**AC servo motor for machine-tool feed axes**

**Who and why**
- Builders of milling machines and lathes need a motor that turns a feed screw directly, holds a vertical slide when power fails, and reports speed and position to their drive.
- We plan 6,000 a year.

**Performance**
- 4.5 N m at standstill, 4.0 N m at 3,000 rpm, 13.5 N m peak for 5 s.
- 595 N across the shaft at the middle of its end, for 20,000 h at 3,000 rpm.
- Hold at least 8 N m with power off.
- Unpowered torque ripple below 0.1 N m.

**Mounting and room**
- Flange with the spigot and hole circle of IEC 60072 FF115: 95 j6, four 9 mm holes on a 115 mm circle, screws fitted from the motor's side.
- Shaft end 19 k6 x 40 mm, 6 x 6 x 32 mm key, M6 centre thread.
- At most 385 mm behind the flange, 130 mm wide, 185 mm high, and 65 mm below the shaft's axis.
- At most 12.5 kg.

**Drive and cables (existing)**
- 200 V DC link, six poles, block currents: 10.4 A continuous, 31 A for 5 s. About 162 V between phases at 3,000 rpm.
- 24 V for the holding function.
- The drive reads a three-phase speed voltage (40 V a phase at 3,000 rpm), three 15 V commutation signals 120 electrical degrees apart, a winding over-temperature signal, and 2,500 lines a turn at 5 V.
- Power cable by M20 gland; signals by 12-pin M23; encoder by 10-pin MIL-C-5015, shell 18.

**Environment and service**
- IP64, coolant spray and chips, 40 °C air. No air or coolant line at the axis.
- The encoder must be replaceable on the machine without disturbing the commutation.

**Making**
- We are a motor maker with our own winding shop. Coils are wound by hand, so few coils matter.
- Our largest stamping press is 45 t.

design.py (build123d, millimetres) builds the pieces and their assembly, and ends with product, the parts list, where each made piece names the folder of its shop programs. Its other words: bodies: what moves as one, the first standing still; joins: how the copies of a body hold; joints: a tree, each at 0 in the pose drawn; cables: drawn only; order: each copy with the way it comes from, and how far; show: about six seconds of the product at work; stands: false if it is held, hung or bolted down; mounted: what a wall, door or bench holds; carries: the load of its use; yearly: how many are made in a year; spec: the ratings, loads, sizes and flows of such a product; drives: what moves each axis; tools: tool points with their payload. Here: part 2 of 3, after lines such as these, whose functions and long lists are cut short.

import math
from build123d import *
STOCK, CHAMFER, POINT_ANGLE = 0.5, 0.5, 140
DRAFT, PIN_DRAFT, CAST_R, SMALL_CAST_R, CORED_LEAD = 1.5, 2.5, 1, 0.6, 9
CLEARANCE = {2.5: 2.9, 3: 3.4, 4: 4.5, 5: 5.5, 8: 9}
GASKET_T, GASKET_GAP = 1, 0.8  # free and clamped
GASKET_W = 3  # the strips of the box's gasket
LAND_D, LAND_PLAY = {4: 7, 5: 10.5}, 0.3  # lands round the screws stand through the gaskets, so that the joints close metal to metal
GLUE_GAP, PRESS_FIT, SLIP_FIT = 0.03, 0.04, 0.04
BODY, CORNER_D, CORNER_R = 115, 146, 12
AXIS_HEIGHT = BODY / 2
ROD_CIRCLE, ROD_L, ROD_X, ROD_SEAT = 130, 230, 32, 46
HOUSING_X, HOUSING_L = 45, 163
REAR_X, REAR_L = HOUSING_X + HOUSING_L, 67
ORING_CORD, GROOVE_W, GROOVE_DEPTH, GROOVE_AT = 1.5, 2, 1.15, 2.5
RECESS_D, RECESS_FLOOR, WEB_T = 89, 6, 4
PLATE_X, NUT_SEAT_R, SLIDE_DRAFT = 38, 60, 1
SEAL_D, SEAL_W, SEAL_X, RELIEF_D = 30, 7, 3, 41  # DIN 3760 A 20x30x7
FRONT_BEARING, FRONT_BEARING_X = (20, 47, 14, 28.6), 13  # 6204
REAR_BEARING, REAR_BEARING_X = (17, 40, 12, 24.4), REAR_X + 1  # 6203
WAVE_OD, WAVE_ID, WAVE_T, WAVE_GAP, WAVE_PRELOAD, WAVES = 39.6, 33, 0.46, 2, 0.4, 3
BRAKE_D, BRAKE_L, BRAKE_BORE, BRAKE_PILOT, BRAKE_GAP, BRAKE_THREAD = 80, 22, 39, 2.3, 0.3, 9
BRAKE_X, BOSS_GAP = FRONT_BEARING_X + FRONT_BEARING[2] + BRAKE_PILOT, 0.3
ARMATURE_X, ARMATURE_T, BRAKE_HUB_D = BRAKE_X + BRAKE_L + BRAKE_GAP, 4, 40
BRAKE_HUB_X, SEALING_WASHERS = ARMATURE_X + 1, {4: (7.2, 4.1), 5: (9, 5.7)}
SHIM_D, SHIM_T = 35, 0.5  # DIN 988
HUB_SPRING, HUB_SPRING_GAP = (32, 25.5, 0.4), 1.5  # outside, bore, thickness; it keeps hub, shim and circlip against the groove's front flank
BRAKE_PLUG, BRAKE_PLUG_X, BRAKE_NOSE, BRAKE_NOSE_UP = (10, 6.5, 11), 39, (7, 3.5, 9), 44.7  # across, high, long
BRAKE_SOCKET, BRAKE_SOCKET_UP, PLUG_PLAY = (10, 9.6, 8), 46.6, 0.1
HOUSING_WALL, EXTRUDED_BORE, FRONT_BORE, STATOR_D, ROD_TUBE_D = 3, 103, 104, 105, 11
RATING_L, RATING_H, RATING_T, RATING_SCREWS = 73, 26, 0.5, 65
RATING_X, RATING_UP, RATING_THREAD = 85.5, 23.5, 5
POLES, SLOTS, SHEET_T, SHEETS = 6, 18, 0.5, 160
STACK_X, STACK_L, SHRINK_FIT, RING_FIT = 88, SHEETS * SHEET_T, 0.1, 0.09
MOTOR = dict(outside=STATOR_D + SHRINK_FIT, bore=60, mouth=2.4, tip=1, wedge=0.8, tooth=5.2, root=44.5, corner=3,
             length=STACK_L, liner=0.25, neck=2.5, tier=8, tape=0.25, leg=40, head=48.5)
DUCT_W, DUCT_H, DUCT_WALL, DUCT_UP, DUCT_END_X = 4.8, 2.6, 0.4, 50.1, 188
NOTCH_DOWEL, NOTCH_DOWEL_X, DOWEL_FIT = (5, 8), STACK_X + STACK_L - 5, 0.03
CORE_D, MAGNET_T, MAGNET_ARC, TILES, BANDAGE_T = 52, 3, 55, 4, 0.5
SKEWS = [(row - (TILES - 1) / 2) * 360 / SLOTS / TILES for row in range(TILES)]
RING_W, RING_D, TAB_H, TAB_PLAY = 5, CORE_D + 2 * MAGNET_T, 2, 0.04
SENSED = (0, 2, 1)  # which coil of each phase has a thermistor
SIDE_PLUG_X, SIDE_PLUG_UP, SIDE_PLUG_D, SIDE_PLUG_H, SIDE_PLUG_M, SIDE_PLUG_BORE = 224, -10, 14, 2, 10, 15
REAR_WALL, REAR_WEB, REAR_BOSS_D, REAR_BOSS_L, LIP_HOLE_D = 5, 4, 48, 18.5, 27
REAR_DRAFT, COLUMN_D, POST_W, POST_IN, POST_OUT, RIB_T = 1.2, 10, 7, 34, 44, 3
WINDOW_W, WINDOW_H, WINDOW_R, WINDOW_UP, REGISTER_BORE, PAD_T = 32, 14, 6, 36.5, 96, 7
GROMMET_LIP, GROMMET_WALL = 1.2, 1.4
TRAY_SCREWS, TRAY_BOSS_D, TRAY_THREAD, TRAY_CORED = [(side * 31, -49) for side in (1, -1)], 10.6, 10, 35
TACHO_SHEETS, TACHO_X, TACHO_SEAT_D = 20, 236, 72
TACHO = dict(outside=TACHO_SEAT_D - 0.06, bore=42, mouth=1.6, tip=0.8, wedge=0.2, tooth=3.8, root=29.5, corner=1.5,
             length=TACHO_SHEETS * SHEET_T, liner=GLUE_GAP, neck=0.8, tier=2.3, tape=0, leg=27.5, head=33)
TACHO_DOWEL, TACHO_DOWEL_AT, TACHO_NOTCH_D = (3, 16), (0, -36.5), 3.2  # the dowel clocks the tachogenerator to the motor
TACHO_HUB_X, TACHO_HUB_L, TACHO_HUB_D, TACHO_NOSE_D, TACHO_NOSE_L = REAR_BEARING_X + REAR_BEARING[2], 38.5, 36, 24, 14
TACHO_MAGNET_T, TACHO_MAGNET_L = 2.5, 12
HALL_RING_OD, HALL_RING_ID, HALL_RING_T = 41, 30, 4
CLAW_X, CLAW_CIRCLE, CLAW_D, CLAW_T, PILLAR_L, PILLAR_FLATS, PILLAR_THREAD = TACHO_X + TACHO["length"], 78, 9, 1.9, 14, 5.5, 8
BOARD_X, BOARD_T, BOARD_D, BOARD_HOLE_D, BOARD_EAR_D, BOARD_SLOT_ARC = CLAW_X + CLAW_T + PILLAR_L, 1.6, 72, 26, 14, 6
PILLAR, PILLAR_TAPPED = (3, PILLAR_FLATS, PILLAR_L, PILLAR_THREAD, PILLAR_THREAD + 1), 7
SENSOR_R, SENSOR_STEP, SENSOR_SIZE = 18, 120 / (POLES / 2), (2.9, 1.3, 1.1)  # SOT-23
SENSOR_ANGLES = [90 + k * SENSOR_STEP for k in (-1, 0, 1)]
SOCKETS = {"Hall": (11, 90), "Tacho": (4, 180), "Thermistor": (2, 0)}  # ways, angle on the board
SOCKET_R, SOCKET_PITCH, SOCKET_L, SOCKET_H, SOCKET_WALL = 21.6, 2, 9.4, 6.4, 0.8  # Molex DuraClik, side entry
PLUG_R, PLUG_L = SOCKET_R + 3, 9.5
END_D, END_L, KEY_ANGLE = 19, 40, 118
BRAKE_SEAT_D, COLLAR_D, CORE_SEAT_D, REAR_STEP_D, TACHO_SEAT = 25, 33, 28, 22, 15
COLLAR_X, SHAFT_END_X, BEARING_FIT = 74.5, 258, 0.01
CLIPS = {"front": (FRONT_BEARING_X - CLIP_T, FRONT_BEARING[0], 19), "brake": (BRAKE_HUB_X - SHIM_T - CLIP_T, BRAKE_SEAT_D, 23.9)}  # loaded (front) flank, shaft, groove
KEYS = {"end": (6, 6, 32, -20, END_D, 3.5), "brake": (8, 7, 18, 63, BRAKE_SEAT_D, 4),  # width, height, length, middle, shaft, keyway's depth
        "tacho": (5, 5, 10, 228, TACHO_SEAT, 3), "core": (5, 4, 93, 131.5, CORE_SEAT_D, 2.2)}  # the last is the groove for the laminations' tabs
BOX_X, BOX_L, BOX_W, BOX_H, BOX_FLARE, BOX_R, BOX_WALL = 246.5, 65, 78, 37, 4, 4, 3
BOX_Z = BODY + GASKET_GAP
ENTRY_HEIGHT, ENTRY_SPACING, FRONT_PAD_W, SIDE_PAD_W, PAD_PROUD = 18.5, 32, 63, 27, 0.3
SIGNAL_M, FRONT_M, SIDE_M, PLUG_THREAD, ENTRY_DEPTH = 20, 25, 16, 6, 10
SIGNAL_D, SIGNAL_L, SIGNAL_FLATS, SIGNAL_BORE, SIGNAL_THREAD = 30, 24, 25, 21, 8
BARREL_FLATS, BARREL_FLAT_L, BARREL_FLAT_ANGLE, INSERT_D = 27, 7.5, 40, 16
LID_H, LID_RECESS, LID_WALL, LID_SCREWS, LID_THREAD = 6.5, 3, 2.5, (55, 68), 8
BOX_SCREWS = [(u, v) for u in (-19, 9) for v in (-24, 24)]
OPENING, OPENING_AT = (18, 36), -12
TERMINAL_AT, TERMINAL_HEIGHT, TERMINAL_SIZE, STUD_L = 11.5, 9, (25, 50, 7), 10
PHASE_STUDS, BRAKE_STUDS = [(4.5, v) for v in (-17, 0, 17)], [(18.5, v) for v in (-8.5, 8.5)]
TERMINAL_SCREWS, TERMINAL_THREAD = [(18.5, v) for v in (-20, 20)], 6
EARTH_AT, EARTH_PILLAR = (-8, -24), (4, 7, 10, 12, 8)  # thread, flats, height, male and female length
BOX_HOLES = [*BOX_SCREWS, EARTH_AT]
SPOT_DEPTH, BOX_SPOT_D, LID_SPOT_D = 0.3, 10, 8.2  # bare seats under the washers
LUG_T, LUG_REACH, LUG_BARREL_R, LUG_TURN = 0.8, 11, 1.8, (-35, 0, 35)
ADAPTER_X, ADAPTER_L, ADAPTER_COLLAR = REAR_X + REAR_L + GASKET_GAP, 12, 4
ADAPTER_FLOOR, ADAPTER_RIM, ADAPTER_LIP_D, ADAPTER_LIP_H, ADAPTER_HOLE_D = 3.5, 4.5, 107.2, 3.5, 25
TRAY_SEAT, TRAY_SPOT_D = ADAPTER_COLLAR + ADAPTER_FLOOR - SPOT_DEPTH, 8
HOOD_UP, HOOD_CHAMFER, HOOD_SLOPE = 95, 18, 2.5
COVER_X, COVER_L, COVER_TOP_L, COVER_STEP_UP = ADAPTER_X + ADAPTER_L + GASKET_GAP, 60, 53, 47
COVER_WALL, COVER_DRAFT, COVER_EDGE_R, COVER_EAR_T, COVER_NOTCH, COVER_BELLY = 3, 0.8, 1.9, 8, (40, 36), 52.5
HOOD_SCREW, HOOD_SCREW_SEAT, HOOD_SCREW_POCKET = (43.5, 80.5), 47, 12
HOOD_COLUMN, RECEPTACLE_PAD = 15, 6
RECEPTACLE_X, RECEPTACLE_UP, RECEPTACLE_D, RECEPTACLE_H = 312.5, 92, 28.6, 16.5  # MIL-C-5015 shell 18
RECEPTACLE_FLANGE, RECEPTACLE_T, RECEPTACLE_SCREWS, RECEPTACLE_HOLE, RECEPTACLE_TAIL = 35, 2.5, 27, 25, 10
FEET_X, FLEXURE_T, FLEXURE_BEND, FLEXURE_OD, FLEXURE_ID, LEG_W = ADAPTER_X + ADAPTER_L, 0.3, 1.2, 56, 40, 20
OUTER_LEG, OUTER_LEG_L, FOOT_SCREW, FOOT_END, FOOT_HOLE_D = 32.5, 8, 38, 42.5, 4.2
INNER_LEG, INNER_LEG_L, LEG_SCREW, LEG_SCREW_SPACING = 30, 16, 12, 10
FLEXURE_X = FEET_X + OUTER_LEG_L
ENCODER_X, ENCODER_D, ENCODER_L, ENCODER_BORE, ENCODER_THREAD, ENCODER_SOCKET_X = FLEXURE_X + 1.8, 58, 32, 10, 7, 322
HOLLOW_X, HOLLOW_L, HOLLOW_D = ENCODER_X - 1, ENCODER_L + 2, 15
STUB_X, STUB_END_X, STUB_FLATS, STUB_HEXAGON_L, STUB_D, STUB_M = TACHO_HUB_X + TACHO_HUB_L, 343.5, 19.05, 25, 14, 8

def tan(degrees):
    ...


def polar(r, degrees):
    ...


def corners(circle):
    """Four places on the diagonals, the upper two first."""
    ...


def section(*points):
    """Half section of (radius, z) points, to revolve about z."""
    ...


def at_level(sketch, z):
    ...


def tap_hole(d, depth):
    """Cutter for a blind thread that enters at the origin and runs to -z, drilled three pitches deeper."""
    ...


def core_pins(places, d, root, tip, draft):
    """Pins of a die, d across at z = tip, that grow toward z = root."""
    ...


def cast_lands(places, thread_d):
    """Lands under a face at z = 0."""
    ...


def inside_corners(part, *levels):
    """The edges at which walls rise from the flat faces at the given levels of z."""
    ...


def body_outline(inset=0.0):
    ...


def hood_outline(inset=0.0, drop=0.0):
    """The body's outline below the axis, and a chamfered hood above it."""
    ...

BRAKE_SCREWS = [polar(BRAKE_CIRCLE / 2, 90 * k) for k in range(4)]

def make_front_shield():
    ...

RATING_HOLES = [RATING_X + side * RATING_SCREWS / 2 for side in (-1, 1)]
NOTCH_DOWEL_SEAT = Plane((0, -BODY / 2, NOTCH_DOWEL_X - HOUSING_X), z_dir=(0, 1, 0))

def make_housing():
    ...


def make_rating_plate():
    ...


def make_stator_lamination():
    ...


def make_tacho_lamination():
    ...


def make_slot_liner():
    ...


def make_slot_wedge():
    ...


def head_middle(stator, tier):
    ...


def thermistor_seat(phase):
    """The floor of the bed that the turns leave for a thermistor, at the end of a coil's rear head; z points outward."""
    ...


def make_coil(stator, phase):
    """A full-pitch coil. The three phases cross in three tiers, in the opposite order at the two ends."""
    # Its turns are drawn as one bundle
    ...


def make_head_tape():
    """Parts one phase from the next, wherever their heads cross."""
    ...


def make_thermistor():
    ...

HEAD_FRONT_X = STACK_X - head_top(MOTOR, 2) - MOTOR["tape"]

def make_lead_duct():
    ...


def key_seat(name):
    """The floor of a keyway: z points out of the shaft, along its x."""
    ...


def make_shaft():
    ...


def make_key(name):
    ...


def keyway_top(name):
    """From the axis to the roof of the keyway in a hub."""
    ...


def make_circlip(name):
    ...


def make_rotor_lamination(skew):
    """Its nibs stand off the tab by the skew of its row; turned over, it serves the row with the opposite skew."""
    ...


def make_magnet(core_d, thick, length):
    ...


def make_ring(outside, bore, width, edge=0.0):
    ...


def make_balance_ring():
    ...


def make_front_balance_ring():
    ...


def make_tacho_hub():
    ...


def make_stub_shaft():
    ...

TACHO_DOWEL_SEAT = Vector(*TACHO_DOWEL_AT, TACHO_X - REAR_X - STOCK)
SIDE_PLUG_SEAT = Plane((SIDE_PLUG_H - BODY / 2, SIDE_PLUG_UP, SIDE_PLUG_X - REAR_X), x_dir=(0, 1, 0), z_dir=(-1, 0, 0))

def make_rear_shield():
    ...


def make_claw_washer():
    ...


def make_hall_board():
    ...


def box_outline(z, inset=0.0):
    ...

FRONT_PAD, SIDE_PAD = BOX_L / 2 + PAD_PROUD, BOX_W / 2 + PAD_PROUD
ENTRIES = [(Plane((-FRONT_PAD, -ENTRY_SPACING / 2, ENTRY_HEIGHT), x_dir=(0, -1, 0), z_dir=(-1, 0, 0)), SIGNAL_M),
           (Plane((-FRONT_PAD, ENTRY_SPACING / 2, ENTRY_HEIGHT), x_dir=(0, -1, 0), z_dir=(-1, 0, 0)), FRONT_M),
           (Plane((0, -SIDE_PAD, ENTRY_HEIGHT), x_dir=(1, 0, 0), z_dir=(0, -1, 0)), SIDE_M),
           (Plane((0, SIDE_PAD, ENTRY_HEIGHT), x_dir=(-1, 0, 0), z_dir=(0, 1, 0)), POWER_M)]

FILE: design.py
def box_casting():
    top = BOX_H + STOCK
    with BuildPart() as casting:
        loft([box_outline(0), box_outline(top)], ruled=True)
        for size, offset in (((FRONT_PAD, FRONT_PAD_W), -FRONT_PAD / 2 - 1), ((SIDE_PAD_W + 2, 2 * SIDE_PAD + 2), 0)):  # upright pads for the entries
            with BuildSketch(Plane.XY.offset(top)):
                with Locations((offset, 0)):
                    Rectangle(*size)
            extrude(amount=-top, taper=1)
        loft([box_outline(BOX_WALL, BOX_WALL), box_outline(top, BOX_WALL)], ruled=True, mode=Mode.SUBTRACT)
        with BuildPart(mode=Mode.PRIVATE) as columns:  # corners for the lid's screws
            with BuildSketch(Plane.XY.offset(BOX_WALL)):
                with GridLocations(LID_SCREWS[0] + 6, LID_SCREWS[1] + 6, 2, 2):
                    RectangleRounded(15.5, 15.5, 4.5)
            extrude(amount=top - BOX_WALL, taper=1)
            loft([box_outline(BOX_WALL, 1), box_outline(top, 1)], ruled=True, mode=Mode.INTERSECT)
        add(columns.part)
        with BuildSketch(Plane.XY.offset(BOX_WALL)):
            with Locations(*TERMINAL_SCREWS):
                Circle(7.5 / 2)
        extrude(amount=TERMINAL_HEIGHT - BOX_WALL, taper=DRAFT)
        fillet(inside_corners(casting.part, BOX_WALL), CAST_R)
        add(cast_lands(BOX_HOLES, 4))
        with BuildSketch(Plane.XY.offset(BOX_WALL)):
            with Locations((OPENING_AT, 0)):
                RectangleRounded(*OPENING, 4)
        extrude(amount=-BOX_WALL, taper=2 * DRAFT, mode=Mode.SUBTRACT)
    return casting.part


def make_terminal_box():
    with BuildPart() as box:
        add(box_casting())
        with Locations((-FRONT_PAD, 0, BOX_H)):  # rim and pads are milled
            Box(2 * BOX_L, 2 * SIDE_PAD, 2 * BOX_H, align=(Align.MIN, Align.CENTER, Align.MAX), mode=Mode.INTERSECT)
        for seat, d in ENTRIES:
            with Locations(seat):
                Cylinder(d / 2, ENTRY_DEPTH, align=(Align.CENTER, Align.CENTER, Align.MAX), mode=Mode.SUBTRACT)
        with Locations((0, 0, BOX_H)), GridLocations(*LID_SCREWS, 2, 2):
            add(tap_hole(4, LID_THREAD), mode=Mode.SUBTRACT)
        with Locations(*[(u, v, TERMINAL_HEIGHT) for u, v in TERMINAL_SCREWS]):
            add(tap_hole(3, TERMINAL_THREAD), mode=Mode.SUBTRACT)
        with Locations(*[(u, v, BOX_WALL) for u, v in BOX_HOLES]):
            CounterBoreHole(CLEARANCE[4] / 2, BOX_SPOT_D / 2, SPOT_DEPTH, BOX_WALL + 1)
    return box.part


def lid_inside():
    with BuildSketch() as inside:
        Rectangle(BOX_L - 2 * BOX_WALL - 1, BOX_W - 2 * BOX_WALL - 1)
        with GridLocations(LID_SCREWS[0] + 6, LID_SCREWS[1] + 6, 2, 2):
            RectangleRounded(20, 20, 6, mode=Mode.SUBTRACT)
    return inside.sketch


def lid_casting():
    seat = LID_H - LID_RECESS
    with BuildPart() as lid:
        with BuildSketch():
            RectangleRounded(BOX_L, BOX_W, BOX_R)
        extrude(amount=LID_H, taper=2 * DRAFT)
        fillet(lid.edges().group_by(Axis.Z)[-1], 1)
        extrude(lid_inside(), amount=LID_H - LID_WALL, taper=3 * DRAFT, mode=Mode.SUBTRACT)
        with BuildSketch(Plane.XY.offset(LID_H)):  # the screws' heads lie in the corners
            with GridLocations(LID_SCREWS[0] + 6, LID_SCREWS[1] + 6, 2, 2):
                RectangleRounded(15, 15, 4.5)
        extrude(amount=-LID_RECESS, taper=3 * DRAFT, mode=Mode.SUBTRACT)
        fillet(inside_corners(lid.part, seat, LID_H - LID_WALL), SMALL_CAST_R)
        with BuildSketch():
            with GridLocations(*LID_SCREWS, 2, 2):
                Circle(CLEARANCE[4] / 2 + 0.2)
        extrude(amount=seat, taper=2 * DRAFT, mode=Mode.SUBTRACT)
    return lid.part


def make_lid():
    with BuildPart() as lid:
        add(lid_casting())
        with BuildSketch(Plane.XY.offset(LID_H - LID_RECESS - SPOT_DEPTH)):  # bare seats for the serrated washers
            with GridLocations(*LID_SCREWS, 2, 2):
                Circle(LID_SPOT_D / 2)
        extrude(amount=LID_H, mode=Mode.SUBTRACT)
    return lid.part


# ---------------------------------------------------------------- gaskets

def make_lid_gasket():
    with BuildPart() as gasket:
        with BuildSketch():
            RectangleRounded(BOX_L + 0.6, BOX_W + 0.6, BOX_R)
            add(lid_inside(), mode=Mode.SUBTRACT)
            with GridLocations(*LID_SCREWS, 2, 2):
                Circle(2.1, mode=Mode.SUBTRACT)
        extrude(amount=GASKET_T)
    return gasket.part


def make_box_gasket():
    """A frame under the box's wall. Rubber keeps its volume, so its strips are narrow and have room to bulge until the lands seat."""
    land, (front, _), (rear, side) = (LAND_D[4] + LAND_PLAY) / 2, BOX_SCREWS[0], BOX_SCREWS[-1]
    with BuildPart() as gasket:
        with BuildSketch() as strips:
            add(box_outline(0))
            add(box_outline(0, GASKET_W), mode=Mode.SUBTRACT)
            with Locations((front + land + GASKET_W / 2, 0), (rear - land - GASKET_W / 2, 0)):  # two rungs and the collar lie between the lands, which locate them
                Rectangle(GASKET_W, BOX_W - 2 * BOX_FLARE - GASKET_W)
            with Locations((OPENING_AT, 0)):
                RectangleRounded(OPENING[0] + GASKET_W, 2 * (side - land), 4)
            fillet(strips.vertices().filter_by_position(Axis.X, front + land / 2, OPENING_AT) + strips.vertices().filter_by_position(Axis.X, 0, rear), 1)
            with Locations((OPENING_AT, 0)):  # the collar's lip keeps the leads off the castings' edges
                RectangleRounded(*(size - GASKET_W for size in OPENING), 3, mode=Mode.SUBTRACT)
        extrude(amount=GASKET_T)
    return gasket.part


def make_adapter_gasket():
    with BuildPart() as gasket:
        with BuildSketch():
            add(body_outline())
            Circle(ADAPTER_LIP_D / 2 + CHAMFER + 0.2, mode=Mode.SUBTRACT)
            with Locations(*corners(ROD_CIRCLE)):
                Circle((LAND_D[5] + LAND_PLAY) / 2, mode=Mode.SUBTRACT)
            with Locations(*[Location((x, y), math.degrees(math.atan2(y, x))) * Pos(-COLUMN_D / 2, 0) for x, y in TRAY_SCREWS]):
                SlotCenterToCenter(COLUMN_D, LAND_D[4] + LAND_PLAY, mode=Mode.SUBTRACT)
        extrude(amount=GASKET_T)
    return gasket.part


HOOD_SCREWS = [(side * HOOD_SCREW[0], HOOD_SCREW[1]) for side in (1, -1)]
COVER_SCREWS = corners(ROD_CIRCLE)[2:] + HOOD_SCREWS


def adapter_tray(boss_d=COLUMN_D + 3):
    """The hollow in the adapter's rear face, inside its rim and corner bosses."""
    with BuildSketch() as tray:
        add(hood_outline(ADAPTER_RIM))
        for (x, y), way in zip(COVER_SCREWS, (225, 315, 45, 135)):
            with Locations(Location((x, y), way) * Pos(COLUMN_D, 0)):
                SlotCenterToCenter(2 * COLUMN_D, boss_d, mode=Mode.SUBTRACT)
    return tray.sketch


def make_cover_gasket():
    with BuildPart() as gasket:
        with BuildSketch():
            add(hood_outline())
            add(adapter_tray(LAND_D[5] + 4), mode=Mode.SUBTRACT)
            with Locations(*COVER_SCREWS):
                Circle((LAND_D[5] + LAND_PLAY) / 2, mode=Mode.SUBTRACT)
        extrude(amount=GASKET_T)
    return gasket.part


# ---------------------------------------------------------------- encoder housing

FLEXURE_SCREWS = [(side * FOOT_SCREW, end * LEG_SCREW_SPACING / 2) for side in (1, -1) for end in (1, -1)]
LAND_TOP = ADAPTER_L + GASKET_GAP


def adapter_pins():
    return core_pins(corners(ROD_CIRCLE), CLEARANCE[5] - 1.5, LAND_TOP + STOCK, -GASKET_GAP, PIN_DRAFT)


def adapter_casting():
    end, floor = LAND_TOP + STOCK, ADAPTER_COLLAR + ADAPTER_FLOOR
    with BuildPart() as casting:
        loft([body_outline(ADAPTER_COLLAR * tan(2 * DRAFT)), at_level(body_outline(), ADAPTER_COLLAR)], ruled=True)
        loft([at_level(hood_outline(), ADAPTER_COLLAR), at_level(hood_outline((end - ADAPTER_COLLAR) * tan(DRAFT)), end)], ruled=True)
        lip = ADAPTER_LIP_D / 2  # it centres the adapter in the rear shield
        revolve(section((0, 0), (lip + CHAMFER, 0), (lip, -CHAMFER), (lip - ADAPTER_LIP_H * tan(2 * DRAFT), -ADAPTER_LIP_H), (0, -ADAPTER_LIP_H)), Axis.Z)
        with BuildSketch(Plane.XY.offset(-ADAPTER_LIP_H)):
            Circle(ADAPTER_LIP_D / 2 - RIB_T)
        extrude(amount=ADAPTER_LIP_H + ADAPTER_COLLAR, taper=3 * DRAFT, mode=Mode.SUBTRACT)
        extrude(at_level(adapter_tray(), end), amount=floor - end, taper=3 * DRAFT, mode=Mode.SUBTRACT)
        with BuildSketch(Plane.XY.offset(floor)):
            with PolarLocations(ROD_CIRCLE / 2 + 1, 2, 45, 90, endpoint=True):
                SlotCenterToCenter(6, COLUMN_D + 1)
            with GridLocations(2 * FOOT_SCREW, 0, 2, 1):  # pads for the flexure's feet
                SlotCenterToCenter(LEG_SCREW_SPACING, 2 * (FOOT_END - FOOT_SCREW), rotation=90)
        extrude(amount=end - floor, taper=2 * DRAFT)
        fillet(inside_corners(casting.part, floor), SMALL_CAST_R)
        fillet([e for e in inside_corners(casting.part, ADAPTER_COLLAR) if e.is_closed], CAST_R)
        with BuildSketch(Plane.XY.offset(floor)):
            Circle(ADAPTER_HOLE_D / 2 - STOCK)
        extrude(amount=-ADAPTER_FLOOR, taper=3 * DRAFT, mode=Mode.SUBTRACT)
        add(cast_lands(corners(ROD_CIRCLE), 5) + cast_lands(TRAY_SCREWS, 4))
        add(adapter_pins(), mode=Mode.SUBTRACT)
    return casting.part


def make_adapter():
    with BuildPart() as adapter:
        add(adapter_casting())
        split(bisect_by=Plane.XY.offset(ADAPTER_L), keep=Keep.BOTTOM)
        with BuildSketch(Plane.XY.offset(ADAPTER_L)):  # lands under the cover
            with Locations(*COVER_SCREWS):
                Circle(LAND_D[5] / 2)
        extrude(amount=GASKET_GAP)
        with BuildSketch(Plane.XY.offset(TRAY_SEAT)):
            with Locations(*TRAY_SCREWS):
                Circle(TRAY_SPOT_D / 2)
        extrude(amount=ADAPTER_L, mode=Mode.SUBTRACT)
        for places, d in ((corners(ROD_CIRCLE), CLEARANCE[5]), (TRAY_SCREWS, CLEARANCE[4]), (HOOD_SCREWS, 5), (FLEXURE_SCREWS, 3), ([(0, 0)], ADAPTER_HOLE_D)):
            with Locations(*places):
                Hole(d / 2)
    return adapter.part


def cover_body(wall, draft):
    """The encoder housing's outside, or with a wall the room in it."""
    end, step = COVER_L - wall, COVER_TOP_L - wall
    ear = -STOCK if wall else COVER_EAR_T
    with BuildPart() as body:
        loft([at_level(hood_outline(wall), -STOCK), at_level(hood_outline(wall + end * tan(draft), end * tan(HOOD_SLOPE - draft)), end)], ruled=True)
        with BuildSketch(Plane.YZ):  # the hood is shorter than the rest
            Polygon((COVER_STEP_UP - wall, end), (COVER_STEP_UP - wall + 4, step), (HOOD_UP, step), (HOOD_UP, end), align=None)
        extrude(amount=BODY, both=True, mode=Mode.SUBTRACT)
        with BuildSketch(Plane.XY.offset(end)):  # bays for the lower screws
            grow = wall + (end - ear) * tan(draft)
            with Locations(*[(side * (COVER_NOTCH[0] + 20), -COVER_NOTCH[1] - 20) for side in (1, -1)]):
                RectangleRounded(40 + 2 * grow, 40 + 2 * grow, 5 + grow)
        extrude(amount=ear - end, taper=draft, mode=Mode.SUBTRACT)
        with BuildSketch(Plane.YZ):  # the underside steps up behind the flange
            Polygon((-BODY, ear), (wall - COVER_BELLY, ear), (grow - COVER_BELLY, end), (-BODY, end), align=None)
        extrude(amount=BODY, both=True, mode=Mode.SUBTRACT)
        if wall:  # columns for the upper screws, and a pad under the receptacle
            with BuildSketch(Plane.XY.offset(step)):
                with Locations(*[(x + math.copysign(20, x), y + 20) for x, y in HOOD_SCREWS]):
                    RectangleRounded(40 + HOOD_COLUMN, 40 + HOOD_COLUMN, HOOD_COLUMN / 2)
                with Locations((0, RECEPTACLE_UP)):
                    RectangleRounded(RECEPTACLE_FLANGE + 2 * wall + 3, 2 * RECEPTACLE_PAD, 3)
            extrude(amount=-step - STOCK, taper=draft, mode=Mode.SUBTRACT)
    return body.part


def cover_pins():
    d = CLEARANCE[5] + 0.3
    return core_pins(COVER_SCREWS[:2], d, -STOCK, COVER_EAR_T, 2 * DRAFT) + core_pins(HOOD_SCREWS, d, -STOCK, HOOD_SCREW_SEAT, DRAFT)


def cover_casting():
    with BuildPart() as casting:
        add(cover_body(0, COVER_DRAFT))
        fillet([e for e in casting.edges() if e.bounding_box().min.Z > COVER_TOP_L - 0.1 and e.bounding_box().max.Z - e.bounding_box().min.Z < 0.1
                and (e.center().Z > COVER_L - 0.1 or e.center().Y > COVER_STEP_UP + 5)], COVER_EDGE_R)
        add(cover_body(COVER_WALL, COVER_DRAFT + 0.5), mode=Mode.SUBTRACT)
        with BuildSketch(Plane.XY.offset(COVER_TOP_L)):
            for (x, y), way in zip(HOOD_SCREWS, (45, 135)):
                with Locations(Location((x, y), way) * Pos(COLUMN_D / 2, 0)):
                    SlotCenterToCenter(COLUMN_D, HOOD_SCREW_POCKET)
        extrude(amount=HOOD_SCREW_SEAT - COVER_TOP_L, taper=3 * DRAFT, mode=Mode.SUBTRACT)
        fillet(inside_corners(casting.part, COVER_EAR_T, HOOD_SCREW_SEAT, COVER_L - COVER_WALL), CAST_R)
        add(cover_pins(), mode=Mode.SUBTRACT)
    return casting.part


RECEPTACLE_SEAT = Plane((0, RECEPTACLE_UP - GASKET_GAP, RECEPTACLE_X - COVER_X), x_dir=(0, 0, 1), z_dir=(0, 1, 0))


def make_encoder_cover():
    with BuildPart() as cover:
        add(cover_casting())
        split(bisect_by=Plane.XY)
        with BuildSketch(RECEPTACLE_SEAT):
            RectangleRounded(RECEPTACLE_FLANGE + 2, RECEPTACLE_FLANGE + 2, 4.8)
        extrude(amount=HOOD_UP - RECEPTACLE_SEAT.origin.Y, mode=Mode.SUBTRACT)
        with BuildSketch(RECEPTACLE_SEAT):
            Circle(RECEPTACLE_HOLE / 2)
            with GridLocations(RECEPTACLE_SCREWS, RECEPTACLE_SCREWS, 2, 2):
                Circle(3 / 2)
        extrude(amount=-RECEPTACLE_TAIL, mode=Mode.SUBTRACT)
    return cover.part


def flexure_plate(outer_reach, inner_reach):
    """The ring with its four arms."""
    with BuildSketch() as plate:
        Circle(FLEXURE_OD / 2)
        Rectangle(2 * outer_reach, LEG_W)
        Rectangle(LEG_W, 2 * inner_reach)
        fillet([v for v in plate.vertices() if abs(math.hypot(v.X, v.Y) - FLEXURE_OD / 2) < 0.01], 1.5)
        Circle(FLEXURE_ID / 2, mode=Mode.SUBTRACT)
    return plate.sketch


def make_flexure():
    """Stiff in torsion. Two legs fold forward to the adapter and give sideways; two fold back to the encoder and give upward.
    At about 95 N/mm, a run-out of 0.05 asks 5 N of the encoder's bearings. The feet's wide holes take up a fixed offset."""
    t, r, foot = FLEXURE_T, FLEXURE_BEND, -OUTER_LEG_L
    with BuildSketch(Plane.XZ) as outer:
        Polygon((FLEXURE_OD / 2, 0), (OUTER_LEG, 0), (OUTER_LEG, foot), (FOOT_END, foot), (FOOT_END, foot + t), (OUTER_LEG + t, foot + t), (OUTER_LEG + t, t), (FLEXURE_OD / 2, t), align=None)
        for corner, radius in (((OUTER_LEG, 0), r), ((OUTER_LEG + t, t), r + t), ((OUTER_LEG + t, foot + t), r), ((OUTER_LEG, foot), r + t)):
            fillet(outer.vertices().sort_by_distance(corner)[0], radius)
    with BuildSketch(Plane.YZ) as inner:
        Polygon((FLEXURE_OD / 2, 0), (INNER_LEG + t, 0), (INNER_LEG + t, INNER_LEG_L), (INNER_LEG, INNER_LEG_L), (INNER_LEG, t), (FLEXURE_OD / 2, t), align=None)
        for corner, radius in (((INNER_LEG, t), r), ((INNER_LEG + t, 0), r + t)):
            fillet(inner.vertices().sort_by_distance(corner)[0], radius)
    with BuildPart() as flexure:
        extrude(flexure_plate(OUTER_LEG - r, INNER_LEG - r), amount=t)
        for leg in (outer, inner):
            for turn in (0, 180):
                extrude(leg.sketch.rotate(Axis.Z, turn), amount=LEG_W / 2, both=True)
        with Locations(*FLEXURE_SCREWS):
            Hole(FOOT_HOLE_D / 2)
        with Locations(*[seat for seat in encoder_screw_seats() if seat.origin.Y > 0]):
            Hole(CLEARANCE[3] / 2)
    return flexure.part


def encoder_screw_seats(z=LEG_SCREW):
    """Where the inner legs lie on the encoder; z points outward."""
    return [Plane((end * LEG_SCREW_SPACING / 2, side * INNER_LEG, z), x_dir=(1, 0, 0), z_dir=(0, side, 0)) for side in (1, -1) for end in (1, -1)]


# ---------------------------------------------------------------- bought parts

HEADS = {"ISO4762": {4: (7, 4, 3), 5: (8.5, 5, 4), 3: (5.5, 3, 2.5)}, "ISO1207": {2.5: (4.5, 1.8, 0.7), 3: (5.5, 2, 0.9), 4: (7, 2.6, 1.2)}}  # across, high, socket or slot
NUTS = {4: (7, 3.2), 5: (8, 4.7), 8: (13, 6.8)}  # ISO 4032
WASHERS = {3: (7, 3.2, 0.5), 4: (9, 4.3, 0.8), 8: (16, 8.4, 1.6)}  # ISO 7089
SPRING_WASHER, LOCK_COLLAR = (9, 4.3, 0.5), (12.2, 10.4, 2.4)  # DIN 137 M4, pressed flat; ISO 7040 M8
SERRATED_WASHER = (8, 4.3, 0.5)  # DIN 6798 A, pressed flat; its teeth are not drawn


def make_screw(standard, d, length):
    across, high, drive = HEADS[standard][d]
    tip, edge = 0.12 * d, 0.1 * d
    with BuildPart() as screw:
        revolve(section((0, -length), (d / 2 - tip, -length), (d / 2, tip - length), (d / 2, 0), (across / 2, 0), (across / 2, high - edge), (across / 2 - edge, high), (0, high)), Axis.Z)
        with BuildSketch(Plane.XY.offset(high)):
            if standard == "ISO4762":
                RegularPolygon(drive / 2, 6, major_radius=False)
            else:
                Rectangle(across + 1, drive)
        extrude(amount=-(0.55 if standard == "ISO4762" else 0.45) * high, mode=Mode.SUBTRACT)
    return screw.part


COUNTERSUNK_D = 6.72  # ISO 10642 M3


def make_countersunk_screw(length):
    with BuildPart() as screw:
        revolve(section((0, -length), (1.2, -length), (1.5, 0.3 - length), (1.5, 1.5 - COUNTERSUNK_D / 2), (COUNTERSUNK_D / 2, 0), (0, 0)), Axis.Z)
        with BuildSketch():
            RegularPolygon(1, 6, major_radius=False)
        extrude(amount=-1.3, mode=Mode.SUBTRACT)
    return screw.part


def make_nut(d):
    flats, high = NUTS[d]
    r, edge = flats / math.sqrt(3), 0.1 * d
    with BuildPart() as nut:
        with BuildSketch():
            RegularPolygon(r, 6)
        extrude(amount=high)
        revolve(section((d / 2, 0), (flats / 2, 0), (r + 0.01, edge), (r + 0.01, high - edge), (flats / 2, high), (d / 2, high)), Axis.Z, mode=Mode.INTERSECT)
    return nut.part


def make_lock_nut():
    (root, top, high), seat = LOCK_COLLAR, NUTS[STUB_M][1]
    with BuildPart() as nut:
        add(make_nut(STUB_M))
        revolve(section((STUB_M / 2, seat), (root / 2, seat), (top / 2, seat + high), (STUB_M / 2, seat + high)), Axis.Z)
    return nut.part


def make_tie_rod():
    with BuildPart() as rod:
        revolve(section((0, 0), (2.5, 0), (2.5, 0.6 - ROD_L), (1.9, -ROD_L), (0, -ROD_L)), Axis.Z)
    return rod.part


def make_dowel(d, length):
    with BuildPart() as dowel:
        Cylinder(d / 2, length, align=(Align.CENTER, Align.CENTER, Align.MIN))
        chamfer(dowel.edges().filter_by(GeomType.CIRCLE), d / 10)
    return dowel.part


def make_grommet():
    with BuildPart() as grommet:
        for z, thick, grow in ((-GROMMET_LIP, GROMMET_LIP, GROMMET_LIP), (0, REAR_WEB, -0.2), (REAR_WEB, GROMMET_LIP, GROMMET_LIP)):
            with BuildSketch(Plane.XY.offset(z)):
                RectangleRounded(WINDOW_W + 2 * grow, WINDOW_H + 2 * grow, WINDOW_R + grow)
                RectangleRounded(WINDOW_W - 2 * GROMMET_WALL, WINDOW_H - 2 * GROMMET_WALL, WINDOW_R - GROMMET_WALL, mode=Mode.SUBTRACT)
            extrude(amount=thick)
    return grommet.part


def make_pillar(d, flats, height, male, female):
    with BuildPart() as pillar:
        with BuildSketch():
            RegularPolygon(flats / 2, 6, major_radius=False)
        extrude(amount=height)
        Cylinder(d / 2, male, align=(Align.CENTER, Align.CENTER, Align.MAX))
        with Locations((0, 0, height)):
            Cylinder(d / 2, female, align=(Align.CENTER, Align.CENTER, Align.MAX), mode=Mode.SUBTRACT)
    return pillar.part


def ball_radius(bearing):
    return 0.14 * (bearing[1] - bearing[0])


def make_outer_ring(bearing):
    """With its balls and shields, which lie below the ring's faces."""
    _, outside, width, inner = bearing
    r, land, gap = outside / 2, outside / 2 - 3.5, inner / 2 + 0.05
    with BuildPart() as ring:
        revolve(section((gap, 0.3), (land, 0.3), (land, 0), (r - CHAMFER, 0), (r, CHAMFER), (r, width - CHAMFER), (r - CHAMFER, width), (land, width),
                        (land, width - 0.3), (gap, width - 0.3)), Axis.Z)
        with Locations((0, 0, width / 2)):
            Torus((bearing[0] + outside) / 4, ball_radius(bearing))
    return ring.part


def make_inner_ring(bearing):
    bore, outside, width, inner = bearing
    r = bore / 2
    with BuildPart() as ring:
        revolve(section((r + CHAMFER, 0), (inner / 2, 0), (inner / 2, width), (r + CHAMFER, width), (r, width - CHAMFER), (r, CHAMFER)), Axis.Z)
        with Locations((0, 0, width / 2)):
            Torus((bore + outside) / 4, ball_radius(bearing) + 0.05, mode=Mode.SUBTRACT)
    return ring.part


def make_wave_spring(outside, bore, thick, gap):
    # It is drawn only a little higher than its gap, and not as high as when free
    rise, steps = (gap + WAVE_PRELOAD - thick) / 2, 12 * WAVES
    with BuildPart() as spring:
        for half in (0, 1):
            for k in range(half * steps // 2, (half + 1) * steps // 2 + 1):
                with BuildSketch(Plane.XZ.rotated((0, 0, 360 * k / steps))):
                    with Locations(((outside + bore) / 4, gap / 2 + rise * math.cos(2 * math.pi * WAVES * k / steps))):
                        Rectangle((outside - bore) / 2, thick)
            loft()
    return spring.part


def make_shaft_seal():
    r, lip = SEAL_D / 2, FRONT_BEARING[0] / 2 - 0.2
    with BuildPart() as seal:
        revolve(section((lip + 0.8, 0), (r, 0), (r, SEAL_W), (r - 1.2, SEAL_W), (r - 1.2, 1.5), (lip + 2, 1.5), (lip + 2, SEAL_W - 1), (lip + 1, SEAL_W - 1),
                        (lip, SEAL_W - 2), (lip + 0.8, SEAL_W - 4)), Axis.Z)
    return seal.part


def oring_bore(bore):
    return bore - 2.5


def make_oring(bore):
    with BuildPart() as ring:
        Torus((oring_bore(bore) + ORING_CORD) / 2, ORING_CORD / 2)
    return ring.part


def make_brake_magnet():
    r, pilot, bore = BRAKE_D / 2, FRONT_BEARING[1] / 2 - 0.02, BRAKE_BORE / 2
    with BuildPart() as magnet:
        revolve(section((bore + 1, -BRAKE_PILOT), (pilot - 0.3, -BRAKE_PILOT), (pilot, 0.3 - BRAKE_PILOT), (pilot, 0), (r - 1, 0), (r, 1), (r, BRAKE_L), (r - 4, BRAKE_L),
                        (r - 4, BRAKE_L - 1), (bore + 6, BRAKE_L - 1), (bore + 6, BRAKE_L), (bore, BRAKE_L), (bore, 0)), Axis.Z)
        with Locations(*[Plane((*at, 0), z_dir=(0, 0, -1)) for at in BRAKE_SCREWS]):
            add(tap_hole(4, BRAKE_THREAD), mode=Mode.SUBTRACT)
    return magnet.part


def make_brake_armature():
    """Armature disc, flat spring and keyed hub, as one."""
    r, bore, front, end = BRAKE_D / 2, BRAKE_SEAT_D / 2, BRAKE_HUB_X - ARMATURE_X, COLLAR_X - HUB_SPRING_GAP - ARMATURE_X
    with BuildPart() as armature:
        revolve(section((bore + CHAMFER, front), (BRAKE_BORE / 2, front), (BRAKE_BORE / 2, 0), (r, 0), (r, ARMATURE_T), (r - 8, ARMATURE_T), (r - 8, ARMATURE_T + 3),
                        (BRAKE_HUB_D / 2, ARMATURE_T + 3), (BRAKE_HUB_D / 2, end), (bore + CHAMFER, end), (bore, end - CHAMFER), (bore, front + CHAMFER)), Axis.Z)
        with BuildSketch():
            Rectangle(keyway_top("brake"), KEYS["brake"][0], align=(Align.MIN, Align.CENTER))
        extrude(amount=end, mode=Mode.SUBTRACT)
    return armature.part


def make_brake_plug():
    """It stands on the magnet's rim; its nose floats, and finds the socket as the rotor goes in."""
    wide, high, long = BRAKE_PLUG
    with BuildPart() as plug:
        with BuildSketch():
            with Locations((0, BRAKE_D / 2 + high)):
                Rectangle(wide, 2 * high, align=(Align.CENTER, Align.MAX))
            Circle(BRAKE_D / 2, mode=Mode.SUBTRACT)
        extrude(amount=long)
        with BuildSketch(Plane.XY.offset(long)):
            with Locations((0, BRAKE_NOSE_UP)):
                Rectangle(*BRAKE_NOSE[:2])
        extrude(amount=BRAKE_NOSE[2])
        chamfer(plug.edges().group_by(Axis.Z)[-1], 1)
    return plug.part


def make_brake_socket():
    """Its back is at z = 0, and its mouth faces the front."""
    wide, high, long = BRAKE_SOCKET
    with BuildPart() as socket:
        with BuildSketch():
            with Locations((0, BRAKE_SOCKET_UP)):
                RectangleRounded(wide, high, 1)
        extrude(amount=-long)
        with BuildSketch(Plane.XY.offset(-long)):
            with Locations((0, BRAKE_NOSE_UP)):
                Rectangle(*(size + 2 * PLUG_PLAY for size in BRAKE_NOSE[:2]))
        extrude(amount=long - 1.5, mode=Mode.SUBTRACT)
        chamfer(socket.faces().sort_by(Axis.Z)[0].inner_wires()[0].edges(), CHAMFER)
    return socket.part


ENCODER_SEATS = encoder_screw_seats(FLEXURE_X + LEG_SCREW - ENCODER_X)

def make_encoder_body():
    with BuildPart() as body:
        Cylinder(ENCODER_D / 2, ENCODER_L, align=(Align.CENTER, Align.CENTER, Align.MIN))
        chamfer(body.edges().filter_by(GeomType.CIRCLE), 1)
        with Locations((0, 0, ENCODER_SEATS[0].origin.Z)):  # pads for the flexure's legs
            Box(LEG_W - 2, 2 * INNER_LEG, 7)
        Hole(HOLLOW_D / 2 + 0.05)
        with Locations(*ENCODER_SEATS):
            Cylinder(1.5, ENCODER_THREAD, align=(Align.CENTER, Align.CENTER, Align.MAX), mode=Mode.SUBTRACT)
        with Locations((0, ENCODER_D / 2, ENCODER_SOCKET_X - ENCODER_X)):  # shrouded socket
            Box(18, 8, 8)
        with Locations((0, ENCODER_D / 2, ENCODER_SOCKET_X - ENCODER_X)):
            Box(16, 4, 6, align=(Align.CENTER, Align.MIN, Align.CENTER), mode=Mode.SUBTRACT)
    return body.part


def make_plug(width, length, thick):
    """A keyed plug that points to -y, with its tip at y = 0."""
    with BuildPart() as plug:
        Box(width, length, thick, align=(Align.CENTER, Align.MIN, Align.CENTER))
        chamfer(plug.edges().filter_by(Axis.Y).group_by(Axis.Z)[-1], 0.6)
    return plug.part


def socket_width(name):
    return SOCKET_PITCH * (SOCKETS[name][0] + 2)


def make_board_socket(name):
    """It lies on the board, and opens toward +y."""
    with BuildPart() as socket:
        Box(socket_width(name), SOCKET_L, SOCKET_H, align=(Align.CENTER, Align.MIN, Align.MIN))
        with Locations((0, PLUG_R - SOCKET_R, SOCKET_H / 2)):
            Box(socket_width(name) - 2 * SOCKET_WALL, SOCKET_L, SOCKET_H - 2 * SOCKET_WALL, align=(Align.CENTER, Align.MIN, Align.CENTER), mode=Mode.SUBTRACT)
    return socket.part


def make_board_plug(name):
    return make_plug(socket_width(name) - 2 * SOCKET_WALL, PLUG_L, SOCKET_H - 2 * SOCKET_WALL)


def make_hall_sensor():
    """It lies on the board, with its three leads."""
    with BuildPart() as sensor:
        Box(*SENSOR_SIZE, align=(Align.CENTER, Align.CENTER, Align.MIN))
        with Locations((0, 0.6), (-0.95, -0.6), (0.95, -0.6)):
            Box(0.4, 1.2, 0.15, align=(Align.CENTER, Align.CENTER, Align.MIN))
    return sensor.part


def make_blanking_plug(thread, head_d, head_h, length):
    with BuildPart() as plug:
        revolve(section((0, -length), (thread / 2 - CHAMFER, -length), (thread / 2, CHAMFER - length), (thread / 2, 0), (head_d / 2, 0), (head_d / 2, head_h), (0, head_h)), Axis.Z)
        fillet(plug.edges().group_by(Axis.Z)[-1].filter_by(GeomType.CIRCLE), 0.4 * head_h)
        with Locations((0, 0, head_h)):
            Box(0.6 * head_d, 0.08 * head_d, 1.4 * head_h, mode=Mode.SUBTRACT)
    return plug.part


SIGNAL_FACE, SIGNAL_PINS = SIGNAL_L - 10, [polar(6.5, 40 * k + 10) for k in range(9)] + [polar(2.4, 120 * k + 90) for k in range(3)]


def make_signal_shell():
    r, bore, hexagon = SIGNAL_D / 2, INSERT_D / 2, SIGNAL_L - 6
    with BuildPart() as shell:
        revolve(section((bore, -SIGNAL_THREAD), (SIGNAL_M / 2 - CHAMFER, -SIGNAL_THREAD), (SIGNAL_M / 2, CHAMFER - SIGNAL_THREAD), (SIGNAL_M / 2, 0), (r, 0), (r, 11), (r - 0.5, 11.3),
                        (r - 0.5, hexagon - 2), (r - 1.2, hexagon - 1), (r - 3, hexagon - 1), (r - 3, SIGNAL_L), (bore, SIGNAL_L)), Axis.Z)
        with BuildSketch():  # spanner flats
            with PolarLocations((BARREL_FLATS + r) / 2, 2, BARREL_FLAT_ANGLE):
                Rectangle(r, SIGNAL_D)
        extrude(amount=BARREL_FLAT_L, mode=Mode.SUBTRACT)
        with BuildSketch(Plane.XY.offset(hexagon)):
            RegularPolygon(SIGNAL_FLATS / 2, 6, major_radius=False, rotation=30)
            Circle(r - 1.2, mode=Mode.INTERSECT)
        extrude(amount=SIGNAL_L - hexagon)
        with Locations((0, 0, SIGNAL_FACE - 2)):
            Cylinder(SIGNAL_BORE / 2, SIGNAL_L, align=(Align.CENTER, Align.CENTER, Align.MIN), mode=Mode.SUBTRACT)
    return shell.part


def make_signal_sleeve():
    r, bore = SIGNAL_BORE / 2, INSERT_D / 2
    with BuildPart() as sleeve:
        revolve(section((bore, SIGNAL_FACE - 2), (r, SIGNAL_FACE - 2), (r, SIGNAL_L - 0.5), (r - 1, SIGNAL_L - 0.5), (r - 1, SIGNAL_FACE), (bore, SIGNAL_FACE)), Axis.Z)
    return sleeve.part


def make_signal_insert():
    """It goes into the shell from inside the box, with its pins crimped to the harness."""
    with BuildPart() as insert:
        with Locations((0, 0, -SIGNAL_THREAD)):
            Cylinder(INSERT_D / 2, SIGNAL_THREAD + SIGNAL_FACE, align=(Align.CENTER, Align.CENTER, Align.MIN))
        chamfer(insert.edges().group_by(Axis.Z)[-1], CHAMFER)
    return insert.part


def make_contact_pin():
    with BuildPart() as pin:
        Cylinder(0.6, 8, align=(Align.CENTER, Align.CENTER, Align.MIN))
        fillet(pin.edges().group_by(Axis.Z)[-1], 0.5)
    return pin.part


def make_receptacle_shell():
    # Its coupling thread, 1 1/8-18 UNEF, is drawn as rings
    r, tail, pitch = RECEPTACLE_D / 2, RECEPTACLE_HOLE / 2 - 0.3, 25.4 / 18
    thread = [p for k in range(8) for p in ((r - 0.7, RECEPTACLE_H - (8 - k) * pitch), (r, RECEPTACLE_H - (7.5 - k) * pitch))]
    with BuildPart() as shell:
        with BuildSketch():
            RectangleRounded(RECEPTACLE_FLANGE, RECEPTACLE_FLANGE, 4)
        extrude(amount=RECEPTACLE_T)
        with Locations((0, 0, RECEPTACLE_T)), GridLocations(RECEPTACLE_SCREWS, RECEPTACLE_SCREWS, 2, 2):
            CounterSinkHole(1.6, COUNTERSUNK_D / 2, counter_sink_angle=90)
        revolve(section((0, -RECEPTACLE_TAIL), (tail, -RECEPTACLE_TAIL), (tail, 0), (r - 0.7, 0), *thread, (r - 0.7, RECEPTACLE_H), (0, RECEPTACLE_H)), Axis.Z)
        Hole(tail - 1)
    return shell.part


def make_receptacle_gasket():
    with BuildPart() as gasket:
        with BuildSketch():
            RectangleRounded(RECEPTACLE_FLANGE, RECEPTACLE_FLANGE, 4)
            Circle(RECEPTACLE_HOLE / 2, mode=Mode.SUBTRACT)
            with GridLocations(RECEPTACLE_SCREWS, RECEPTACLE_SCREWS, 2, 2):
                Circle(CLEARANCE[3] / 2, mode=Mode.SUBTRACT)
        extrude(amount=GASKET_T)
    return gasket.part


def make_receptacle_insert():
    with BuildPart() as insert:
        with Locations((0, 0, -RECEPTACLE_TAIL)):
            Cylinder(RECEPTACLE_HOLE / 2 - 1.3, RECEPTACLE_TAIL + 4, align=(Align.CENTER, Align.CENTER, Align.MIN))
        with BuildSketch(Plane.XY.offset(4)):
            with PolarLocations(7.5, 8):
                Circle(0.8)
            with PolarLocations(2.5, 2):
                Circle(0.8)
        extrude(amount=8)
    return insert.part


def make_terminal_board():
    with BuildPart() as board:
        with BuildSketch():
            with Locations((TERMINAL_AT, 0)):
                RectangleRounded(*TERMINAL_SIZE[:2], 3)
        extrude(amount=TERMINAL_SIZE[2])
        with Locations(*[(u, v, TERMINAL_SIZE[2]) for u, v in TERMINAL_SCREWS]):
            CounterBoreHole(CLEARANCE[3] / 2, 3.2, 2)
        with Locations(*[(u, v, TERMINAL_SIZE[2]) for u, v in PHASE_STUDS + BRAKE_STUDS]):
            Cylinder(4, 3, align=(Align.CENTER, Align.CENTER, Align.MAX), mode=Mode.SUBTRACT)
    return board.part


def make_terminal_stud():
    with BuildPart() as stud:
        revolve(section((0, -3), (4, -3), (4, 0), (2, 0), (2, STUD_L - CHAMFER), (2 - CHAMFER, STUD_L), (0, STUD_L)), Axis.Z)
    return stud.part


def make_lug():
    with BuildPart() as lug:
        with BuildSketch():
            Circle(4)
            Rectangle(LUG_REACH, 2, align=(Align.MAX, Align.CENTER))
            Circle(2.15, mode=Mode.SUBTRACT)
        extrude(amount=LUG_T)
        with BuildSketch(Plane.YZ.offset(-LUG_REACH)):
            with Locations((0, LUG_BARREL_R + 0.1)):
                Circle(LUG_BARREL_R)
        extrude(amount=5.5)
    return lug.part


# ---------------------------------------------------------------- places

def on_axis(x, angle=0.0):
    """A piece on the shaft's axis at station x, turned by angle from +y toward +z."""
    return Location(Plane((x, 0, AXIS_HEIGHT), x_dir=(0, 1, 0), z_dir=(1, 0, 0))) * Rot(0, 0, angle)


def on_rotor(x, angle=0.0):
    return on_axis(x, KEY_ANGLE + angle)


def on_board(name, r, height=0.0):
    """A socket or plug on the Hall board; its y points outward."""
    return on_axis(BOARD_X + BOARD_T + height, SOCKETS[name][1] - 90) * Pos(0, r)


def in_core(sheet):
    """The laminations of the two front rows are turned over."""
    return on_rotor(STACK_X + (sheet + 1) * SHEET_T) * FORWARD if sheet < SHEETS // 2 else on_rotor(STACK_X + sheet * SHEET_T)


def in_box(u=0.0, v=0.0, height=0.0):
    return Pos(BOX_X + u, v, BOX_Z + height)


FORWARD = Rot(180, 0, 0)  # turns a piece on the axis to face the front
SQUEEZE = (GASKET_GAP - GASKET_T) / 2
STUD_TOP = TERMINAL_HEIGHT + TERMINAL_SIZE[2]
STUDS = PHASE_STUDS + BRAKE_STUDS
LUGS = [in_box(u, v, STUD_TOP) * Rot(0, 0, turn) for (u, v), turn in zip(STUDS, (*LUG_TURN, 0, 0))]
RATING_PLATE = Location(Plane((RATING_X, -BODY / 2, AXIS_HEIGHT + RATING_UP), x_dir=(1, 0, 0), z_dir=(0, -1, 0)))
SIGNAL, RECEPTACLE = in_box() * ENTRIES[0][0].location, on_axis(COVER_X) * RECEPTACLE_SEAT.offset(GASKET_GAP).location
COILS = [[80 * phase + 120 * k for k in range(POLES // 2)] for phase in range(3)]
THERMISTORS = [on_axis(STACK_X, COILS[phase][coil]) * thermistor_seat(phase).location for phase, coil in enumerate(SENSED)]
HEADS_X = [(STACK_X - head_middle(MOTOR, phase), STACK_X + STACK_L + head_middle(MOTOR, 2 - phase)) for phase in range(3)]
ROW = SHEETS // TILES
TILE_ANGLES = [(row, skew + pole * 360 / POLES) for row, skew in enumerate(SKEWS) for pole in range(POLES)]
BOX_SEAT, LID_SEAT = BOX_WALL - SPOT_DEPTH, BOX_H + GASKET_GAP + LID_H - LID_RECESS - SPOT_DEPTH
EARTH_HEIGHT = BOX_SEAT + SERRATED_WASHER[2] + EARTH_PILLAR[2]
COVER_SEATS = [on_axis(COVER_X + z) * Pos(at) for at, z in zip(COVER_SCREWS, (COVER_EAR_T, COVER_EAR_T, HOOD_SCREW_SEAT, HOOD_SCREW_SEAT))]

if __name__ == "__main__":
    stator_lamination, tacho_lamination = make_stator_lamination(), make_tacho_lamination()
    rotor_lamination, end_lamination = make_rotor_lamination(SKEWS[2]), make_rotor_lamination(SKEWS[3])
    slot_liner, slot_wedge, head_tape, thermistor = make_slot_liner(), make_slot_wedge(), make_head_tape(), make_thermistor()
    coils, tacho_coils = [make_coil(MOTOR, phase) for phase in range(3)], [make_coil(TACHO, phase) for phase in range(3)]
    magnet, tacho_magnet = make_magnet(CORE_D, MAGNET_T, STACK_L / TILES), make_magnet(TACHO_HUB_D, TACHO_MAGNET_T, TACHO_MAGNET_L)
    tie_rod, tie_nut, pillar, claw = make_tie_rod(), make_nut(5), make_pillar(*PILLAR), make_claw_washer()
    brake_screw, box_screw, lid_screw = make_screw("ISO1207", 4, 30), make_screw("ISO4762", 4, 10), make_screw("ISO1207", 4, 10)
    small_screw, terminal_screw, rating_screw = make_screw("ISO4762", 3, 6), make_screw("ISO4762", 3, 10), make_screw("ISO1207", 2.5, 4)
    adapter_screw, cover_screw, hood_screw = make_screw("ISO4762", 5, 20), make_screw("ISO4762", 5, 30), make_screw("ISO4762", 5, 55)
    receptacle_screw, tray_screw, serrated_washer = make_countersunk_screw(8), make_screw("ISO4762", 4, 16), make_ring(*SERRATED_WASHER)
    small_washer, terminal_washer, spring_washer, terminal_nut = make_ring(*WASHERS[3]), make_ring(*WASHERS[4]), make_ring(*SPRING_WASHER), make_nut(4)
    contact_pin, terminal_stud, lug, hall_sensor = make_contact_pin(), make_terminal_stud(), make_lug(), make_hall_sensor()
    sealing_washer, cover_washer = (make_ring(*SEALING_WASHERS[d], GASKET_T) for d in (4, 5))
    assembly = Compound(children=[
        on_axis(HOUSING_X) * make_housing(),  # Housing-1
        on_axis(0) * make_front_shield(),  # Front shield-1
        on_axis(REAR_X) * make_rear_shield(),  # Rear shield-1
        on_axis(REAR_X) * Pos(0, WINDOW_UP) * make_grommet(),  # Grommet-1
        *[on_axis(ROD_X) * Pos(at) * FORWARD * tie_rod for at in corners(ROD_CIRCLE)],  # Tie rod
        *[on_axis(PLATE_X) * Pos(at) * FORWARD * Rot(0, 0, 20) * tie_nut for at in corners(ROD_CIRCLE)],  # Tie nut
        on_axis(HOUSING_X + GROOVE_AT + GROOVE_W / 2) * make_oring(FRONT_BORE),  # Front O-ring-1
        on_axis(REAR_X - GROOVE_AT - GROOVE_W / 2) * make_oring(STATOR_D),  # Rear O-ring-1
        on_axis(SEAL_X) * make_shaft_seal(),  # Shaft seal-1
        RATING_PLATE * make_rating_plate(),  # Rating plate-1
        *[RATING_PLATE * Pos(x - RATING_X, 0, RATING_T) * Rot(0, 0, 60) * rating_screw for x in RATING_HOLES],  # Rating screw
        on_axis(REAR_X) * SIDE_PLUG_SEAT.location * Rot(0, 0, -5) * make_blanking_plug(SIDE_PLUG_M, SIDE_PLUG_D, SIDE_PLUG_H, 5),  # Access plug-1
        *[on_axis(STACK_X + k * SHEET_T) * stator_lamination for k in range(SHEETS)],  # Stator lamination
        on_axis(HOUSING_X) * NOTCH_DOWEL_SEAT.location * make_dowel(*NOTCH_DOWEL),  # Notch dowel-1
        *[on_axis(STACK_X, k * 360 / SLOTS) * slot_liner for k in range(SLOTS)],  # Slot liner
        *[on_axis(STACK_X, k * 360 / SLOTS) * slot_wedge for k in range(SLOTS)],  # Slot wedge
        *[on_axis(STACK_X, angle) * coils[0] for angle in COILS[0]],  # Stator coil U
        *[on_axis(STACK_X, angle) * coils[1] for angle in COILS[1]],  # Stator coil V
        *[on_axis(STACK_X, angle) * coils[2] for angle in COILS[2]],  # Stator coil W
        *[on_axis(x, angle) * head_tape for phase in range(3) for angle in COILS[phase] for x in HEADS_X[phase]],  # Head tape
        *[place * thermistor for place in THERMISTORS],  # Thermistor
        on_axis(HEAD_FRONT_X) * Pos(0, DUCT_UP) * make_lead_duct(),  # Lead duct-1
        on_axis(HEAD_FRONT_X) * make_brake_socket(),  # Brake socket-1
        on_rotor(0) * make_shaft(),  # Shaft-1
        on_rotor(0) * key_seat("end").location * make_key("end"),  # Drive key-1
        on_rotor(0) * key_seat("brake").location * make_key("brake"),  # Brake key-1
        on_rotor(0) * key_seat("tacho").location * make_key("tacho"),  # Tacho key-1
        on_rotor(STACK_X - RING_W) * make_front_balance_ring(),  # Front balance ring-1
        on_rotor(STACK_X + STACK_L) * make_balance_ring(),  # Balance ring-1
        *[in_core(k) * rotor_lamination for k in range(ROW, SHEETS - ROW)],  # Rotor lamination
        *[in_core(k) * end_lamination for k in (*range(ROW), *range(SHEETS - ROW, SHEETS))],  # Rotor end lamination
        *[on_rotor(STACK_X + row * STACK_L / TILES, angle) * magnet for row, angle in TILE_ANGLES],  # Rotor magnet
        on_rotor(STACK_X - RING_W / 2) * make_ring(RING_D + 2 * BANDAGE_T, RING_D, STACK_L + RING_W),  # Rotor bandage-1
        on_axis(FRONT_BEARING_X) * make_outer_ring(FRONT_BEARING),  # Front bearing outer-1
        on_rotor(FRONT_BEARING_X) * make_inner_ring(FRONT_BEARING),  # Front bearing inner-1
        on_rotor(CLIPS["front"][0]) * make_circlip("front"),  # Bearing circlip-1
        on_axis(REAR_BEARING_X) * make_outer_ring(REAR_BEARING),  # Rear bearing outer-1
        on_rotor(REAR_BEARING_X) * make_inner_ring(REAR_BEARING),  # Rear bearing inner-1
        on_axis(REAR_BEARING_X + REAR_BEARING[2]) * make_wave_spring(WAVE_OD, WAVE_ID, WAVE_T, WAVE_GAP),  # Wave spring-1
        on_axis(BRAKE_X) * make_brake_magnet(),  # Brake magnet-1
        on_axis(BRAKE_PLUG_X) * make_brake_plug(),  # Brake plug-1
        on_rotor(ARMATURE_X) * make_brake_armature(),  # Brake armature-1
        on_rotor(COLLAR_X - HUB_SPRING_GAP) * make_wave_spring(*HUB_SPRING, HUB_SPRING_GAP),  # Hub spring-1
        on_rotor(BRAKE_HUB_X - SHIM_T) * make_ring(SHIM_D, BRAKE_SEAT_D + SLIP_FIT, SHIM_T),  # Brake shim-1
        on_rotor(CLIPS["brake"][0], 180) * make_circlip("brake"),  # Brake circlip-1
        *[on_axis(RECESS_FLOOR - SQUEEZE) * Pos(at) * FORWARD * sealing_washer for at in BRAKE_SCREWS],  # Sealing washer
        *[on_axis(RECESS_FLOOR - GASKET_GAP) * Pos(at) * FORWARD * Rot(0, 0, 35) * brake_screw for at in BRAKE_SCREWS],  # Brake screw
        on_rotor(TACHO_HUB_X) * make_tacho_hub(),  # Tacho hub-1
        *[on_rotor(TACHO_HUB_X + TACHO_NOSE_L + CHAMFER, pole * 360 / POLES) * tacho_magnet for pole in range(POLES)],  # Tacho magnet
        on_rotor(STUB_X - HALL_RING_T) * make_ring(HALL_RING_OD, HALL_RING_ID, HALL_RING_T, CHAMFER),  # Hall magnet ring-1
        on_rotor(STUB_X) * make_stub_shaft(),  # Stub shaft-1
        *[on_axis(TACHO_X + k * SHEET_T) * tacho_lamination for k in range(TACHO_SHEETS)],  # Tacho lamination
        on_axis(REAR_X - TACHO_DOWEL[1] / 2) * Pos(TACHO_DOWEL_SEAT) * make_dowel(*TACHO_DOWEL),  # Tacho dowel-1
        *[on_axis(TACHO_X, angle) * tacho_coils[0] for angle in COILS[0]],  # Tacho coil R
        *[on_axis(TACHO_X, angle) * tacho_coils[1] for angle in COILS[1]],  # Tacho coil S
        *[on_axis(TACHO_X, angle) * tacho_coils[2] for angle in COILS[2]],  # Tacho coil T
        *[on_axis(CLAW_X) * Pos(at) * claw for at in corners(CLAW_CIRCLE)],  # Claw washer
        *[on_axis(CLAW_X + CLAW_T) * Pos(at) * pillar for at in corners(CLAW_CIRCLE)],  # Pillar
        on_axis(BOARD_X) * make_hall_board(),  # Hall board-1
        *[on_axis(BOARD_X, angle) * Pos(SENSOR_R, 0) * FORWARD * hall_sensor for angle in SENSOR_ANGLES],  # Hall sensor
        *[on_axis(BOARD_X + BOARD_T) * Pos(at) * small_washer for at in corners(CLAW_CIRCLE)],  # Board washer
        *[on_axis(BOARD_X + BOARD_T + WASHERS[3][2]) * Pos(at) * small_screw for at in corners(CLAW_CIRCLE)],  # Board screw
        on_board("Hall", SOCKET_R) * make_board_socket("Hall"),  # Hall socket-1
        on_board("Hall", PLUG_R, SOCKET_H / 2) * make_board_plug("Hall"),  # Hall plug-1
        on_board("Tacho", SOCKET_R) * make_board_socket("Tacho"),  # Tacho socket-1
        on_board("Tacho", PLUG_R, SOCKET_H / 2) * make_board_plug("Tacho"),  # Tacho plug-1
        on_board("Thermistor", SOCKET_R) * make_board_socket("Thermistor"),  # Thermistor socket-1
        on_board("Thermistor", PLUG_R, SOCKET_H / 2) * make_board_plug("Thermistor"),  # Thermistor plug-1
        in_box(height=SQUEEZE - GASKET_GAP) * make_box_gasket(),  # Box gasket-1
        in_box() * make_terminal_box(),  # Terminal box-1
